**Background**
Builders of rugged VITA 46 plug-in cards need a right-angle backplane connector for the left end of the card's edge. It carries power and signals from the card to a receptacle on the backplane. The cards are already soldered when it is fitted, so fitting must not heat them.

**Goals**
- Eight columns of seven positions: three columns for power, three for single-ended signals, two for differential pairs at 10 Gb/s.
- Each power column feeds two 12 V rails at 6.25 A each, with under 30 °C rise. Signals carry 1 A at 50 V.
- Fits with a flat-faced press of at most 1,000 N.
- Factory cost of 8 euros or less.

**Constraints**
- 100,000 a year.
- Card, at least 1.4 mm thick: plated holes of 0.46 ±0.05 mm, columns 1.80 mm apart, rows 1.35 mm apart, first row 2.0 mm from the edge. Two plain 0.50 mm holes lie 1.25 mm behind the last row, 7.2 mm apart, one in line with the first column.
- Receptacle: takes eight flat blades, 0.40 ±0.04 mm thick, at 1.80 mm pitch. Tips stand 10 mm ahead of the card's edge; blades reach from 3.0 mm below the card's face to 13.85 mm above it. Its springs wipe one face. Mating and unmating take up to 63 N.
- Width at most 16.2 mm; the next module starts 0.96 mm beyond the last column. Card slots are 20.3 mm apart.
- Mass at most 6 g, to spare the card under vibration.
- Withstands a 40 N pull on its front in handling.
- -55 to 105 °C; housing plastic to UL 94 V-0.
- The maker is a small connector factory. Its moulds may have at most two side movements, and it has no labour for soldering single joints.

---

**What the card and the receptacle fix**

Both ends are given: 56 plated holes below, eight 0.40 mm blades in front. I am free in how the current turns the corner, how it gets from blade to hole, and what holds everything.

Three loads matter. Mating puts 63 / 8 = 7.9 N on each blade, backwards and then forwards. Fitting may use up to 1,000 N, or 17.9 N a position. Handling puts 40 N on the front.

**Turning the corner**

One way is stamped conductors, bent or moulded into a plastic blade. There are four circuits here: power, single-ended and two staggered differential patterns. Each would need its own die and insert mould. The other way is a small circuit board for each column. All eight then share one outline, and only copper and solder mask change. A 0.4 mm FR4 board is already the blade that the receptacle wants, and its tracks can be matched in length. Saving those tools settles it: boards.

Each board drops in front of the card's edge and has a mounting edge 2.7 mm above the card's face. On a power board each rail has three of the seven positions and the middle one stays open, so a contact carries 6.25 / 3 = 2.1 A.

**From board to plated hole**

Soldering pins to the boards would mean 5.6 million joints a year, which the factory can't staff. I use one loose contact 56 times: a fork above that pinches the board, and a press-in tail below. It is stamped from 0.2 mm phosphor bronze in a progressive die, plated on the reel with gold on the fork and tin on the tail.

The tail must grip holes from 0.41 to 0.51 mm. A solid pin that grips the largest would be 0.1 mm too big for the smallest and would tear its plating. An eye with two beams gives way instead. It is 0.56 mm wide with a 0.22 mm slot. Its corners, 0.2 mm apart, meet the smallest hole where that is 2 × √(0.205² - 0.1²) = 0.36 mm wide, so the eye closes by 0.20 mm and leaves 0.02 mm of slot. The solid ends, at most 0.355 by 0.2 mm with their fillets, measure 0.407 mm across corners, against 0.41 mm. Stamping tolerance can use up both margins: the slot must be widened and the ends narrowed.

The fork's free gap is 0.18 mm, so a nominal board bends each prong 0.11 mm. At an estimated 5.7 N/mm that is 0.63 N a side. The thinnest board in a gap 0.02 mm too wide still gives 0.08 × 5.7 = 0.46 N.

I estimate 15 N at most to press in a tail, 840 N for 56. That force must not go through boards or barbs, so each contact has shoulders 1.52 mm wide under the base. They bear on 2 × 0.24 × 0.2 = 0.096 mm², which is 156 MPa in the plastic for the moment of pressing. Wider shoulders would come too near the next column: 0.28 mm is left, and a 0.24 mm web of plastic fills most of it.

**A housing in two pieces**

Moulding solid plastic around the boards would be simple, but the block behind the card's edge alone is 12.3 × 14.7 × 16.08 mm, or 4.8 g at 1.65 g/cm³. The boards' fronts add 1.0 g, and the front wall takes it past 6 g. The housing therefore stays open between its front and back walls.

A one-piece open housing fails on assembly. The boards must come down into the forks, yet their dropped fronts must end up inside narrow apertures. So there is an L-shaped base, with a floor for the contacts and a back wall for the thrust, and a cover that slides on from the front once the boards are in.

Both are PPS with 40% glass. Liquid crystal polymer fills thinner walls, but it costs more and is weak where flows meet, and there are 56 core pins for the flow to meet behind. The price of PPS is that thin walls must be short. Outside the last column 0.3 mm or less is left beside the pockets, so that wall stops 0.5 mm lower along most of its length. The cover has two lugs, each 1.2 mm high, outside the last board instead of a full-height bar.

The base's mould opens along the tails, which suits the pockets, grooves and board slots. Two slides make the front and rear peg holes. The cover's mould opens along the boards, with one slide for the flat top. Long faces have 0.5° of draft. The wide margin beside the first column is cored in both pieces so that it doesn't sink.

**Keeping the boards still**

If a board slides in its forks at each mating, the gold wears. Slots of 0.46 mm guide it sideways. A notch in the board straddles a rail at the front of the base, and a rib behind the rail is crushed by 0.08 mm and presses the board against the back wall. Thrust then goes straight into the wall.

Unmating pulls forwards about 2.4 mm above the middle of the rail's rib, which tries to lift the board's rear end with 7.9 × 2.4 / 9.4 = 2 N. A rib under the cover's roof bears on a raised land there, with 0.04 mm of crush.

**Holding the cover, and pressing the plug down**

Snap hooks would need undercuts and more slides, and would leave play. Six pegs do it. The lower three are hexagons, 1.0 mm over corners, pressed into 0.92 mm holes. The upper three pass through the back wall and are heat staked to 1.7 mm heads. A 40 N pull at the cover's top puts about 21 N on the worst staked peg, or 22 MPa over its 1.1 mm diameter. At the lower shroud it puts about 55 N on the three pressed pegs; their friction is to be worked out.

The cover's roof and the back wall are level, so a flat press face bears on both. Half of 840 N gives about 32 MPa where the front wall stands on the base, and about 43 MPa in the back wall across the peg holes. Between them the tails bend the floor: 1,400 N mm on 15 mm³, about 90 MPa. It must be thickened if flow lines bear less.

Two brass posts of 0.45 mm enter the plain holes first. They stand 2.5 mm below the seating face against 1.41 mm for the tails, so the tails are lined up before they touch the card.

**Order of assembly**

Contacts are stitched into the base from below, fork first, up to their shoulders. The posts are pressed in from below. The boards go down into slots and forks: three power, three single-ended, two differential. The cover slides on, its lower pegs are pressed home and the upper ones staked. Nothing is bought complete except the boards, which come from a board shop.

**Check against the brief**

- Hole pattern and blade positions: met, first row 2.0 mm behind the card's edge, tips 10.0 mm ahead, blades from 3.0 mm below its face to 13.85 mm above. The board shop must confirm ±0.04 mm thickness.
- Width: met, 16.08 mm against 16.2 mm, with 0.84 of 0.96 mm beyond the last column.
- Slot spacing: met, 18.4 mm high against 20.3 mm.
- Mass: 5.4 g against 6 g, if copper adds only 0.4 g to the bare 5.0 g; to be worked out from the tracks.
- Fitting without heat, under 1,000 N: 840 N by estimate; to be tested once the tail's slot and ends are changed, with the 156 MPa under the shoulders and the 90 MPa in the floor.
- Mating at 63 N: the force acts 5.4 mm above the card and lifts the worst tail with about 1.4 N, against an estimated 5 N of grip. To be tested, barbs included.
- 40 N pull: 22 MPa by calculation; the staked heads and pressed pegs are to be tested.
- 6.25 A a rail under 30 °C rise, 1 A and 50 V on signals, 10 Gb/s: to be tested, once the tracks are drawn.
- -55 to 105 °C: to be tested, since crushed ribs, staked heads and forks relax when hot.
- V-0: the plastic is bought to that rating; to be tested at the thinnest walls, about 0.25 mm.
- At most two side movements: met, two in the base's mould and one in the cover's.
- No soldered joints: met.
- 100,000 a year: moulding, a progressive die and stitching suit it; rates to be tested.
- 8 euros: not costed; quotes are needed before release. One board outline, one contact and PPS serve it.

Some weak spots stay open. The last board has only the two lugs and the shallow grooves in the shrouds to steady its outer face at the front; its sideways bend is to be worked out. The fork tips beside the low wall are exposed and need a cap in handling. The housing's open sides don't keep dust out; the buyer is to be asked. The crush ribs and stakes work once, so a damaged plug is replaced whole.

design.py (build123d, millimetres) builds the pieces and their assembly, and ends with product, the parts list, where each made piece names the folder of its shop programs. Its other words: bodies: what moves as one, the first standing still; joins: how the copies of a body hold; flexible: thin and springy; order: each copy with the way it comes from, and how far; stands: false if it is held, hung or bolted down; mounted: what a wall, door or bench holds; set: formed after fitting; part_of: the larger machine; yearly: how many are made in a year; spec: the ratings, loads, sizes and flows of such a product; tools: tool points with their payload.

FILE: design.py
"""Right-angle backplane plug for a VITA 46 card: half length, left end, 8 wafers by 7 rows."""
from math import radians, tan

from build123d import *


# Cover, base and wafers share one datum: x = 0 at the lower shroud's tip, z = 0 under it, y = 0 in the middle.
WIDTH, LENGTH, HEIGHT = 16.08, 19.8, 18.4  # 0.12 is left to the next module of the row
MARGIN = 2.64  # from the near side to the first wafer
STEP_X, SEAT_Z = 7.5, 3.7  # the card's edge and face
DRAFT = 0.5  # on the long faces that the moulds slide along

# VITA 46 plug-in card footprint. The tails suit its plated holes of 0.46 +-0.05, the posts plain holes of 0.5
PITCH, ROW_PITCH = 1.8, 1.35
COLUMNS = [MARGIN - WIDTH / 2 + PITCH * i for i in range(8)]
ROWS = [STEP_X + 2 + ROW_PITCH * i for i in range(7)]
POST_X = ROWS[-1] + 1.25
POST_YS = [COLUMNS[0], COLUMNS[4]]

# Wafer, for the VITA 46 backplane receptacle: thickness +-0.04
WAFER_T, TIP_X = 0.4, -2.5
WAFER_LOW, WAFER_TOP = 0.7, 17.55
MIDDLE_Z = (WAFER_LOW + WAFER_TOP) / 2
NOSE_L, NOSE_H = 1.9, 0.45
NOSE_STEP = 0.25  # behind the nose, sloped for the router
BEVEL_L, BEVEL_ANGLE = 0.2, 20  # ramps for the receptacle's springs and for the forks
BEVEL_H = BEVEL_L * tan(radians(BEVEL_ANGLE))
EDGE_Z, BACK_X = 6.4, 18.95  # mounting edge and rear edge
RAIL_X, NOTCH_W = 8.5, 1.4  # a notch straddles the base's front rail
LAND_X, LAND_RAMP = 17.6, 1.5  # the top edge rises to a land at the rear
SLOT, HEADROOM = 0.46, 0.05  # a wafer's slot in base and cover; above and below its nose
PLAY = 0.1  # where two pieces are not to touch

# Crush ribs leave a wafer no play: the rail's presses it against the back wall, the roof's down on its land
RAIL_RIB, RAIL_CRUSH, ROOF_RIB, ROOF_CRUSH = 0.18, 0.08, 0.2, 0.04
CREST_Z = WAFER_TOP + HEADROOM

# Cover
WALL_X, WALL_BACK, COVER_END = 6, 8.7, BACK_X + 0.08
HOOD_X = 0.5  # tip of the upper shroud
LIP_Z, HOOD_Z = 0.9, 17.35  # the shrouds' inner faces
LEAD_L, LEAD_H = 0.45, 0.25
SKIRT_Z, SKIRT_CORNER = 14.7, 0.6
ROOF_END, ROOF_SLOPE_L, ROOF_SLOPE_H = 18.3, 1, 0.45
SHELF_Z = 7.2  # the front wall stands on the base here
CHANNEL_W, CHANNEL_D = 0.6, 0.05  # under the lower shroud, shallow enough to fill
LUG_H = 1.2
CORE_W, CORE_Y, SKIN = 0.5, -6.85, 1  # hollow in the wide margin of cover and base

# Six pegs fix the cover in the base
PEG_YS = [y + PITCH / 2 for y in COLUMNS[::3]]
PEG_D, PEG_LEAD = 1, 0.15
HEX_Z, HEX_L, HEX_HOLE = 5.1, 1.2, 0.92  # three hexagons, whose corners crush in round holes
STAKE_Z, STAKE_HOLE, HEAD_D, HEAD_H = 15.7, 1.1, 1.7, 0.3  # three are heat staked, and swell to fill their holes
PEG_HOLES = [(STEP_X, HEX_Z, HEX_HOLE, HEX_L + PLAY), (BACK_X, STAKE_Z, STAKE_HOLE, LENGTH - BACK_X)]  # x, z, d, depth

FLOOR_X, FLOOR_Z = 8.9, 7.7
LOW_WALL = (ROWS[1], ROWS[-1])  # between these rows the thin far wall fills only to the shelf's height
LEDGE_X, LEDGE_Z = 18.9, 14.55
RIB_X = 18.5  # ribs between the upright slots
POCKET_L, POCKET_W = 0.45, 1.06  # room for a fork; its ends stop a prong that is pushed too far
OPENING_TOP = 0.95  # of the opening that a shank fills
GROOVE_W, GROOVE_D = 0.65, 0.4  # under each row: it leads the forks in, and the shoulders bear on its roof
WEB = 0.24  # insulates each shoulder from the next
FLARE = 0.4  # lead-in of a floor slot
FLUTE_W, FLUTE_D, FLUTE_H, FLUTE_ANGLE = 1.1, 0.6, 1, 70  # hollows under the rear edge

# Contact, from the seating face
STRIP_T = 0.2
TAIL_L, NECK_TOP = 1.41, 0.1
TAIL_W = 0.35
TIP_W, TIP_L = 0.16, 0.2  # lead-in for the card's hole
EYE_W, EYE_L, EYE_Z, EYE_FLAT = 0.56, 1.04, -0.6, 0.2
EYE_SLOT_W, EYE_SLOT_END = 0.22, 0.04  # the slot is as long as the swelling
SHOULDER_W, FORK_W = 1.52, 1.04  # the shoulders take the card's push on the tail into the base
BARB_Z, BITE = 0.75, 0.07  # the barbs hold the base down
ROOT_W, ROOT_Z, THROAT_W, THROAT_Z = 0.3, 0.75, 0.42, 1.7
FORK_TOP, FORK_TOP_W, MOUTH_W = 3.84, 0.74, 0.5
PINCH, PINCH_Z = 0.18, 3.55  # the free gap, +-0.02: the wafer bends each prong 0.11 aside, for 0.6 N

# Guide post
POST_D, POST_L, POST_LEAD = 0.45, 2.5, 0.06
STUD_D, STUD_L, STUD_CONE = 0.8, 1.8, 0.15  # its end in the base, pressed home by the cone
STUD_HOLE, STUD_RIB, STUD_GRIP = 0.84, 0.1, 0.06  # the hole clears the stud, and three narrow crush ribs in it grip


def lean(length):
    """How far a drafted face falls back over this length."""
    return length * tan(radians(DRAFT))


def make_cover(staked=True):
    parting = Plane.YZ.offset(WALL_X)
    with BuildPart() as cover:
        # Block, drafted both ways from the front wall
        with BuildSketch(parting):
            Rectangle(WIDTH, HEIGHT + SKIN, align=(Align.CENTER, Align.MIN))
        extrude(amount=LENGTH, both=True, taper=DRAFT)
        # Side outline: front wall, skirt, the shrouds with their lead-ins, and a flat roof for the press tool
        with BuildSketch(Plane.XZ):
            Polygon(
                (0, 0), (STEP_X, 0), (STEP_X, SHELF_Z), (WALL_BACK, SHELF_Z), (WALL_BACK, SKIRT_Z - SKIRT_CORNER),
                (WALL_BACK + SKIRT_CORNER, SKIRT_Z - lean(COVER_END - WALL_BACK)), (COVER_END, SKIRT_Z),
                (COVER_END, HOOD_Z), (ROOF_END, HOOD_Z), (ROOF_END, HEIGHT - ROOF_SLOPE_H), (ROOF_END - ROOF_SLOPE_L, HEIGHT),
                (HOOD_X, HEIGHT), (HOOD_X, HOOD_Z + LEAD_H), (HOOD_X + LEAD_L, HOOD_Z + lean(WALL_X)),
                (WALL_X - LEAD_L, HOOD_Z), (WALL_X, HOOD_Z - LEAD_H), (WALL_X, LIP_Z + LEAD_H), (WALL_X - LEAD_L, LIP_Z),
                (LEAD_L, LIP_Z - lean(WALL_X)), (0, LIP_Z - LEAD_H), align=None)
        extrude(amount=WIDTH, both=True, mode=Mode.INTERSECT)
        # One aperture a wafer, running on as grooves in the shrouds and a slot under the roof
        with BuildSketch(parting):
            with Locations([(y, MIDDLE_Z) for y in COLUMNS]):
                Rectangle(SLOT, WAFER_TOP - WAFER_LOW + 2 * HEADROOM)
        extrude(amount=LENGTH, both=True, taper=-DRAFT, mode=Mode.SUBTRACT)
        # Hollow in the wide margin
        with BuildSketch(parting.offset(SKIN)):
            with Locations((CORE_Y, LIP_Z + LEAD_H)):
                Rectangle(CORE_W, HOOD_Z - LIP_Z - SKIN, align=(Align.CENTER, Align.MIN))
        extrude(amount=LENGTH, taper=-DRAFT, mode=Mode.SUBTRACT)
        # The narrow margin has no skirt
        with BuildSketch(Plane.YZ.offset(STEP_X)):
            with Locations((COLUMNS[-1], SHELF_Z)):
                Rectangle(PITCH, HOOD_Z - SHELF_Z, align=Align.MIN)
        extrude(amount=LENGTH, taper=-DRAFT, mode=Mode.SUBTRACT)
        # Lugs outside the last wafer
        with BuildSketch(parting):
            with Locations((COLUMNS[-1], MIDDLE_Z)):
                Rectangle(PITCH, HOOD_Z - LIP_Z - 2 * LUG_H, align=(Align.MIN, Align.CENTER))
        extrude(amount=STEP_X - WALL_X, taper=-DRAFT, mode=Mode.SUBTRACT)
        # Crush rib along the roof of each slot: its crest stays level as the roof drafts away
        with BuildSketch(parting):
            with Locations([(y, CREST_Z) for y in COLUMNS]):
                Polygon((0, 0), (ROOF_RIB, ROOF_RIB), (-ROOF_RIB, ROOF_RIB), align=None)
        extrude(amount=ROOF_END - WALL_X)
        # Channels under the lower shroud
        with BuildSketch(parting):
            with Locations([(y, 0) for y in PEG_YS]):
                Rectangle(CHANNEL_W, 2 * CHANNEL_D)
        extrude(amount=-WALL_X, taper=-DRAFT, mode=Mode.SUBTRACT)
        # Lower pegs
        with BuildSketch(Plane.YZ.offset(STEP_X)):
            with Locations([(y, HEX_Z) for y in PEG_YS]):
                RegularPolygon(PEG_D / 2, 6)
        extrude(amount=HEX_L)
        chamfer(cover.edges(Select.LAST).group_by(Axis.X)[-1], PEG_LEAD)
        # Upper pegs; as moulded, they are longer by what fills the holes and makes the heads
        rivet = [(COVER_END, STAKE_HOLE, LENGTH - COVER_END), (LENGTH, HEAD_D, HEAD_H)]
        moulded = [(COVER_END, PEG_D, sum(length * (d / PEG_D) ** 2 for x, d, length in rivet))]
        for x, d, length in rivet if staked else moulded:
            with BuildSketch(Plane.YZ.offset(x)):
                with Locations([(y, STAKE_Z) for y in PEG_YS]):
                    Circle(d / 2)
            extrude(amount=length)
        chamfer(cover.edges(Select.LAST).group_by(Axis.X)[-1], PEG_LEAD)
    return cover.part


def make_base():
    grid = [(x, y) for y in COLUMNS for x in ROWS]
    with BuildPart() as base:
        # Floor and back wall; the wall stands as high as the roof, so that the press tool bears on both
        with BuildSketch(Plane.XZ):
            Polygon(
                (STEP_X, SEAT_Z), (LENGTH, SEAT_Z), (LENGTH, HEIGHT), (BACK_X + lean(HEIGHT - EDGE_Z), HEIGHT),
                (BACK_X + lean(LEDGE_Z - EDGE_Z), LEDGE_Z), (RIB_X + lean(LEDGE_Z - FLOOR_Z), LEDGE_Z), (RIB_X, FLOOR_Z),
                (FLOOR_X, FLOOR_Z), (FLOOR_X, SHELF_Z), (STEP_X, SHELF_Z), align=None)
        extrude(amount=WIDTH / 2, both=True)
        draft(base.faces().filter_by(Axis.Y), Plane.XY.offset(SEAT_Z), DRAFT)
        # The side window reaches further back than the ribs
        with BuildSketch(Plane.XY.offset(FLOOR_Z)):
            with Locations((LEDGE_X - lean(LEDGE_Z - FLOOR_Z), COLUMNS[0])):
                Rectangle(PITCH, WIDTH, align=Align.MAX)
            with Locations((BACK_X + lean(FLOOR_Z - EDGE_Z), COLUMNS[0])):
                Rectangle(PITCH, POCKET_W / 2, align=Align.MAX)
        extrude(amount=LEDGE_Z - FLOOR_Z, taper=-DRAFT, mode=Mode.SUBTRACT)
        # Wafer slots in floor and back wall, behind the rail
        with BuildSketch(Plane.XY.offset(EDGE_Z)):
            with Locations([(BACK_X, y) for y in COLUMNS]):
                Rectangle(BACK_X - RAIL_X, SLOT, align=(Align.MAX, Align.CENTER))
        extrude(amount=LEDGE_Z - EDGE_Z, taper=-DRAFT, mode=Mode.SUBTRACT)
        # The slots flare above the forks, to lead the wafers in
        with BuildSketch(Plane.YZ.offset(STEP_X)):
            with Locations([(y, FLOOR_Z) for y in COLUMNS]):
                RegularPolygon(FLARE, 4)
        extrude(amount=RIB_X - STEP_X, mode=Mode.SUBTRACT)
        # Low part of the far wall
        with Locations((LOW_WALL[0], COLUMNS[-1], SHELF_Z)):
            Box(LOW_WALL[1] - LOW_WALL[0], PITCH, FLOOR_Z - SHELF_Z, align=Align.MIN, mode=Mode.SUBTRACT)
        # Crush ribs behind the rail, with a sloped top
        with BuildSketch(Plane.XY.offset(EDGE_Z)):
            with Locations([(RAIL_X, y) for y in COLUMNS]):
                Circle(RAIL_RIB)
        extrude(amount=SHELF_Z - EDGE_Z - 2 * RAIL_RIB)
        with Locations([(RAIL_X, y, SHELF_Z - RAIL_RIB) for y in COLUMNS]):
            Cone(RAIL_RIB, RAIL_RIB - 2 * RAIL_CRUSH, 2 * RAIL_RIB)
        # Fork pockets, under them the openings that the barbs bite into, and under those the grooves with their webs
        with BuildSketch(Plane.XY.offset(SEAT_Z + OPENING_TOP)):
            with Locations(grid):
                Rectangle(POCKET_L, POCKET_W)
        extrude(amount=FLOOR_Z - SEAT_Z, taper=-DRAFT, mode=Mode.SUBTRACT)
        with BuildSketch(Plane.XY.offset(SEAT_Z)):
            with Locations(grid):
                Rectangle(STRIP_T, FORK_W)
        extrude(amount=OPENING_TOP, mode=Mode.SUBTRACT)
        with BuildSketch(Plane.XZ.offset(PITCH / 2 - COLUMNS[0])):
            with Locations([(x, SEAT_Z) for x in ROWS]):
                Polygon((-GROOVE_W / 2, 0), (GROOVE_W / 2, 0), (STRIP_T / 2, GROOVE_D), (-STRIP_T / 2, GROOVE_D), align=None)
        extrude(amount=-WIDTH, mode=Mode.SUBTRACT)
        with BuildSketch(Plane.XY.offset(SEAT_Z)):
            with Locations([(x, y - PITCH / 2) for x, y in grid]):
                Rectangle(GROOVE_W, WEB)
        extrude(amount=GROOVE_D)
        # Post holes with their crush ribs
        with BuildSketch(Plane.XY.offset(SEAT_Z)):
            with Locations([(POST_X, y) for y in POST_YS]):
                Circle(STUD_HOLE / 2)
                with PolarLocations(STUD_HOLE / 2, 3):
                    Rectangle(STUD_HOLE / 2, STUD_RIB, mode=Mode.SUBTRACT)
                Circle((STUD_D - STUD_GRIP) / 2)
        extrude(amount=STUD_L, mode=Mode.SUBTRACT)
        # Flutes, between the columns
        with BuildSketch(Plane.XY.offset(SEAT_Z)):
            with Locations([(LENGTH - FLUTE_D / 2, y - PITCH / 2) for y in COLUMNS]):
                Trapezoid(FLUTE_W, FLUTE_D, FLUTE_ANGLE, rotation=90)
        extrude(amount=FLUTE_H, mode=Mode.SUBTRACT)
        # Hollow under the wide margin
        with BuildSketch(Plane.XY.offset(SEAT_Z)):
            with Locations((STEP_X + SKIN, CORE_Y)):
                Rectangle(RIB_X - STEP_X - SKIN, CORE_W, align=(Align.MIN, Align.CENTER))
        extrude(amount=SHELF_Z - SEAT_Z - SKIN, taper=DRAFT, mode=Mode.SUBTRACT)
        # Peg holes
        for x, z, d, depth in PEG_HOLES:
            with BuildSketch(Plane.YZ.offset(x)):
                with Locations([(y, z) for y in PEG_YS]):
                    Circle(d / 2)
            extrude(amount=depth, mode=Mode.SUBTRACT)
    return base.part


def make_wafer():
    """The bare board, lying flat. The four kinds differ in copper and mask."""
    notch_x = RAIL_X + RAIL_RIB - RAIL_CRUSH - NOTCH_W / 2
    low, top, land = WAFER_LOW + NOSE_STEP, WAFER_TOP - NOSE_STEP, CREST_Z + ROOF_CRUSH
    with BuildPart() as wafer:
        with BuildSketch():
            # The rear edge leans with the back wall, and lies on it from end to end
            Polygon(
                (TIP_X, WAFER_LOW + NOSE_H), (TIP_X + NOSE_L, WAFER_LOW), (0, WAFER_LOW), (NOSE_STEP, low),
                (notch_x - NOTCH_W / 2, low), (notch_x - NOTCH_W / 2, EDGE_Z), (BACK_X, EDGE_Z),
                (BACK_X + lean(land - EDGE_Z), land), (LAND_X, land), (LAND_X - LAND_RAMP, top),
                (HOOD_X + NOSE_STEP / 2, top), (HOOD_X - NOSE_STEP / 2, WAFER_TOP),
                (TIP_X + NOSE_L, WAFER_TOP), (TIP_X, WAFER_TOP - NOSE_H), align=None)
            with Locations((notch_x, EDGE_Z)):
                SlotCenterToCenter(2 * (SHELF_Z - EDGE_Z), NOTCH_W, rotation=90, mode=Mode.SUBTRACT)
        extrude(amount=WAFER_T)
        # Bevels on the mating edge and the mounting edge
        for across, along, at in [(Axis.X, Axis.Y, TIP_X), (Axis.Y, Axis.X, EDGE_Z)]:
            edge = wafer.faces().filter_by(across).filter_by_position(across, at - PLAY, at + PLAY)[0]
            chamfer(edge.edges().filter_by(along), BEVEL_H, BEVEL_L, reference=edge)
    return wafer.part


def mirrored(right):
    """A whole outline from the corners (x, y, radius) of its right side."""
    return right + [(-x, y, r) for x, y, r in reversed(right)]


def swelling(width, end):
    """One side of the eye, or of its slot, from the lower end up."""
    return [(end / 2, EYE_Z - EYE_L / 2), (width / 2, EYE_Z - EYE_FLAT / 2), (width / 2, EYE_Z + EYE_FLAT / 2), (end / 2, EYE_Z + EYE_L / 2)]


def contact_outline():
    """Up the right side from the tail's tip, down into the fork, and back mirrored."""
    tail, shoulder, fork, throat, pinch = TAIL_W / 2, SHOULDER_W / 2, FORK_W / 2, THROAT_W / 2, PINCH / 2
    return mirrored([
        (TIP_W / 2, -TAIL_L, 0), (tail, TIP_L - TAIL_L, 0.1),  # tip
        *[(x, y, 0.3) for x, y in swelling(EYE_W, TAIL_W)], (tail, NECK_TOP, 0.08),  # eye and neck
        (shoulder, NECK_TOP, 0.08), (shoulder, GROOVE_D, 0), (fork, GROOVE_D, 0),  # shoulder
        (fork, BARB_Z, 0.05), (fork + BITE, BARB_Z, 0), (fork, OPENING_TOP, 0.3),  # barb
        (FORK_TOP_W / 2, FORK_TOP, 0.05), (MOUTH_W / 2, FORK_TOP, 0.05),  # prong, tapered for an even stress
        (pinch, PINCH_Z + 0.05, 0.15), (pinch, PINCH_Z - 0.05, 0.15), (throat, PINCH_Z - 0.35, 0.3),  # contact point
        (throat, THROAT_Z, 1), (ROOT_W / 2, ROOT_Z, 0.14)])


def eye_slot():
    return mirrored([(x, y, 0.3 if x > EYE_SLOT_END else 0.02) for x, y in swelling(EYE_SLOT_W, EYE_SLOT_END)])


def make_contact():
    """Lying flat, as stamped: a fork that pinches the wafer, a barbed shank, shoulders, an eye-of-the-needle tail."""
    with BuildPart() as contact:
        with BuildSketch():
            for corners, mode in [(contact_outline(), Mode.ADD), (eye_slot(), Mode.SUBTRACT)]:
                with BuildLine():
                    FilletPolyline([c[:2] for c in corners], radius=[c[2] for c in corners], close=True)
                make_face(mode=mode)
        extrude(amount=STRIP_T, dir=(0, 0, 1))
    return contact.part


def post_profile():
    """Corners as (radius, z), from the tip to the stud's end; z = 0 on the seating face."""
    pin, stud = POST_D / 2, STUD_D / 2
    return [(0, -POST_L), (pin - POST_LEAD, -POST_L), (pin, POST_LEAD - POST_L), (pin, 0),
            (stud, STUD_CONE), (stud, STUD_L - POST_LEAD), (stud - POST_LEAD, STUD_L), (0, STUD_L)]


def make_guide_post():
    with BuildPart() as post:
        with BuildSketch(Plane.XZ):
            Polygon(post_profile(), align=None)
        revolve(axis=Axis.Z)
    return post.part


if __name__ == "__main__":
    wafer, contact, post = make_wafer(), make_contact(), make_guide_post()
    slots = [Location((0, y + WAFER_T / 2, 0), (90, 0, 0)) for y in COLUMNS]
    pockets = [Location((x - STRIP_T / 2, y, SEAT_Z), (90, 90, 0)) for y in COLUMNS for x in ROWS]
    assembly = Compound(children=[
        Location() * make_base(),  # Base-1
        Location() * make_cover(),  # Cover-1
        *[place * wafer for place in slots[:3]],  # Power wafer
        *[place * wafer for place in slots[3:6]],  # Single-ended wafer
        slots[6] * wafer,  # Odd differential wafer-1
        slots[7] * wafer,  # Even differential wafer-1
        *[place * contact for place in pockets],  # Contact
        *[Location((POST_X, y, SEAT_Z)) * post for y in POST_YS],  # Guide post
    ])

WAFERS = [f"{kind} wafer-{n}" for kind, count in
          [("Power", 3), ("Single-ended", 3), ("Odd differential", 1), ("Even differential", 1)] for n in range(1, count + 1)]
CONTACTS = [f"Contact-{n + 1}" for n in range(len(COLUMNS) * len(ROWS))]
POSTS = ["Guide post-1", "Guide post-2"]
MATING_FORCE, TAIL_FORCE = 63, 15  # the whole plug; the most that a tail takes to press in

product = {
    "name": "Right-angle backplane plug, 56 positions",
    "yearly": 100000,
    "part_of": "VITA 46 plug-in card",
    "stands": False,
    "mounted": ["Base-1", *CONTACTS],  # the base sits on the card, whose holes grip the tails
    "pieces": {
        "Base": {"folder": "base", "material": "PPS-GF40", "finish": "#2e2e2e plastic"},
        "Cover": {"folder": "cover", "material": "PPS-GF40", "finish": "#2e2e2e plastic", "set": True},
        "Power wafer": {"folder": "power_wafer", "material": "FR4", "finish": "#2e2e2e plastic"},
        "Single-ended wafer": {"folder": "single_ended_wafer", "material": "FR4", "finish": "#1470cc plastic"},
        "Odd differential wafer": {"folder": "odd_wafer", "material": "FR4", "finish": "#2c8c24 plastic"},
        "Even differential wafer": {"folder": "even_wafer", "material": "FR4", "finish": "#2c8c24 plastic"},
        # The tail is tinned, the fork gold plated
        "Contact": {"folder": "contact", "material": "phosphor bronze", "finish": "tin", "flexible": True},
        "Guide post": {"folder": "guide_post", "material": "brass C260", "finish": "nickel"},
    },
    "bodies": {"plug": ["Base-1"]},
    "joins": [["Cover-1", "Base-1", "stake"]] + [[copy, "Base-1", "press"] for copy in WAFERS + CONTACTS + POSTS]
    + [[copy, WAFERS[n // len(ROWS)], "clamp"] for n, copy in enumerate(CONTACTS)],
    "order": [
        {"put": ["Base-1"]},
        # Stitched from their carrier, column by column, up to the shoulders
        *[{"put": CONTACTS[n:n + len(ROWS)], "from": [0, 0, -1], "travel": 5} for n in range(0, len(CONTACTS), len(ROWS))],
        {"put": POSTS, "from": [0, 0, -1], "travel": 3},
        {"put": WAFERS, "from": [0, 0, 1], "travel": 19},
        {"put": ["Cover-1"], "from": [-1, 0, 0], "travel": 24},  # pressed home on its lower pegs, then staked
    ],
    "spec": {
        "size": [LENGTH + HEAD_H - TIP_X, WIDTH, HEIGHT], "grams": 5.4, "volts": 50,
        "mates": [[WAFERS[0], "VITA 46 backplane receptacle"], ["Base-1", "VITA 46 card footprint"]],
        # The plug is not gripped itself: it leaves with its card, by the card's levers, once that is unscrewed
        "swap": {"pull": [1, 0, 0], "grip": "Cover-1", "tools": True},
        "amps": {"Contact-1": 2.1, "Contact-22": 1},
        # Mating and unmating, and a hand's pull on the cover
        "loads": [{"on": wafer, "newtons": MATING_FORCE / len(WAFERS), "way": [way, 0, 0], "at": [TIP_X, y, MIDDLE_Z]}
                  for way in (1, -1) for wafer, y in zip(WAFERS, COLUMNS)]
        + [{"on": "Cover-1", "newtons": 40, "way": [-1, 0, 0], "at": [WALL_X, 0, HEIGHT]}]
        # Pressing onto the card: a flat tool bears over the front wall and on the back wall
        + [{"on": copy, "newtons": TAIL_FORCE * len(CONTACTS) / 2, "way": [0, 0, -1], "at": [x, 0, HEIGHT]}
           for copy, x in [("Cover-1", (STEP_X + WALL_BACK) / 2), ("Base-1", (BACK_X + LENGTH) / 2)]],
    },
}
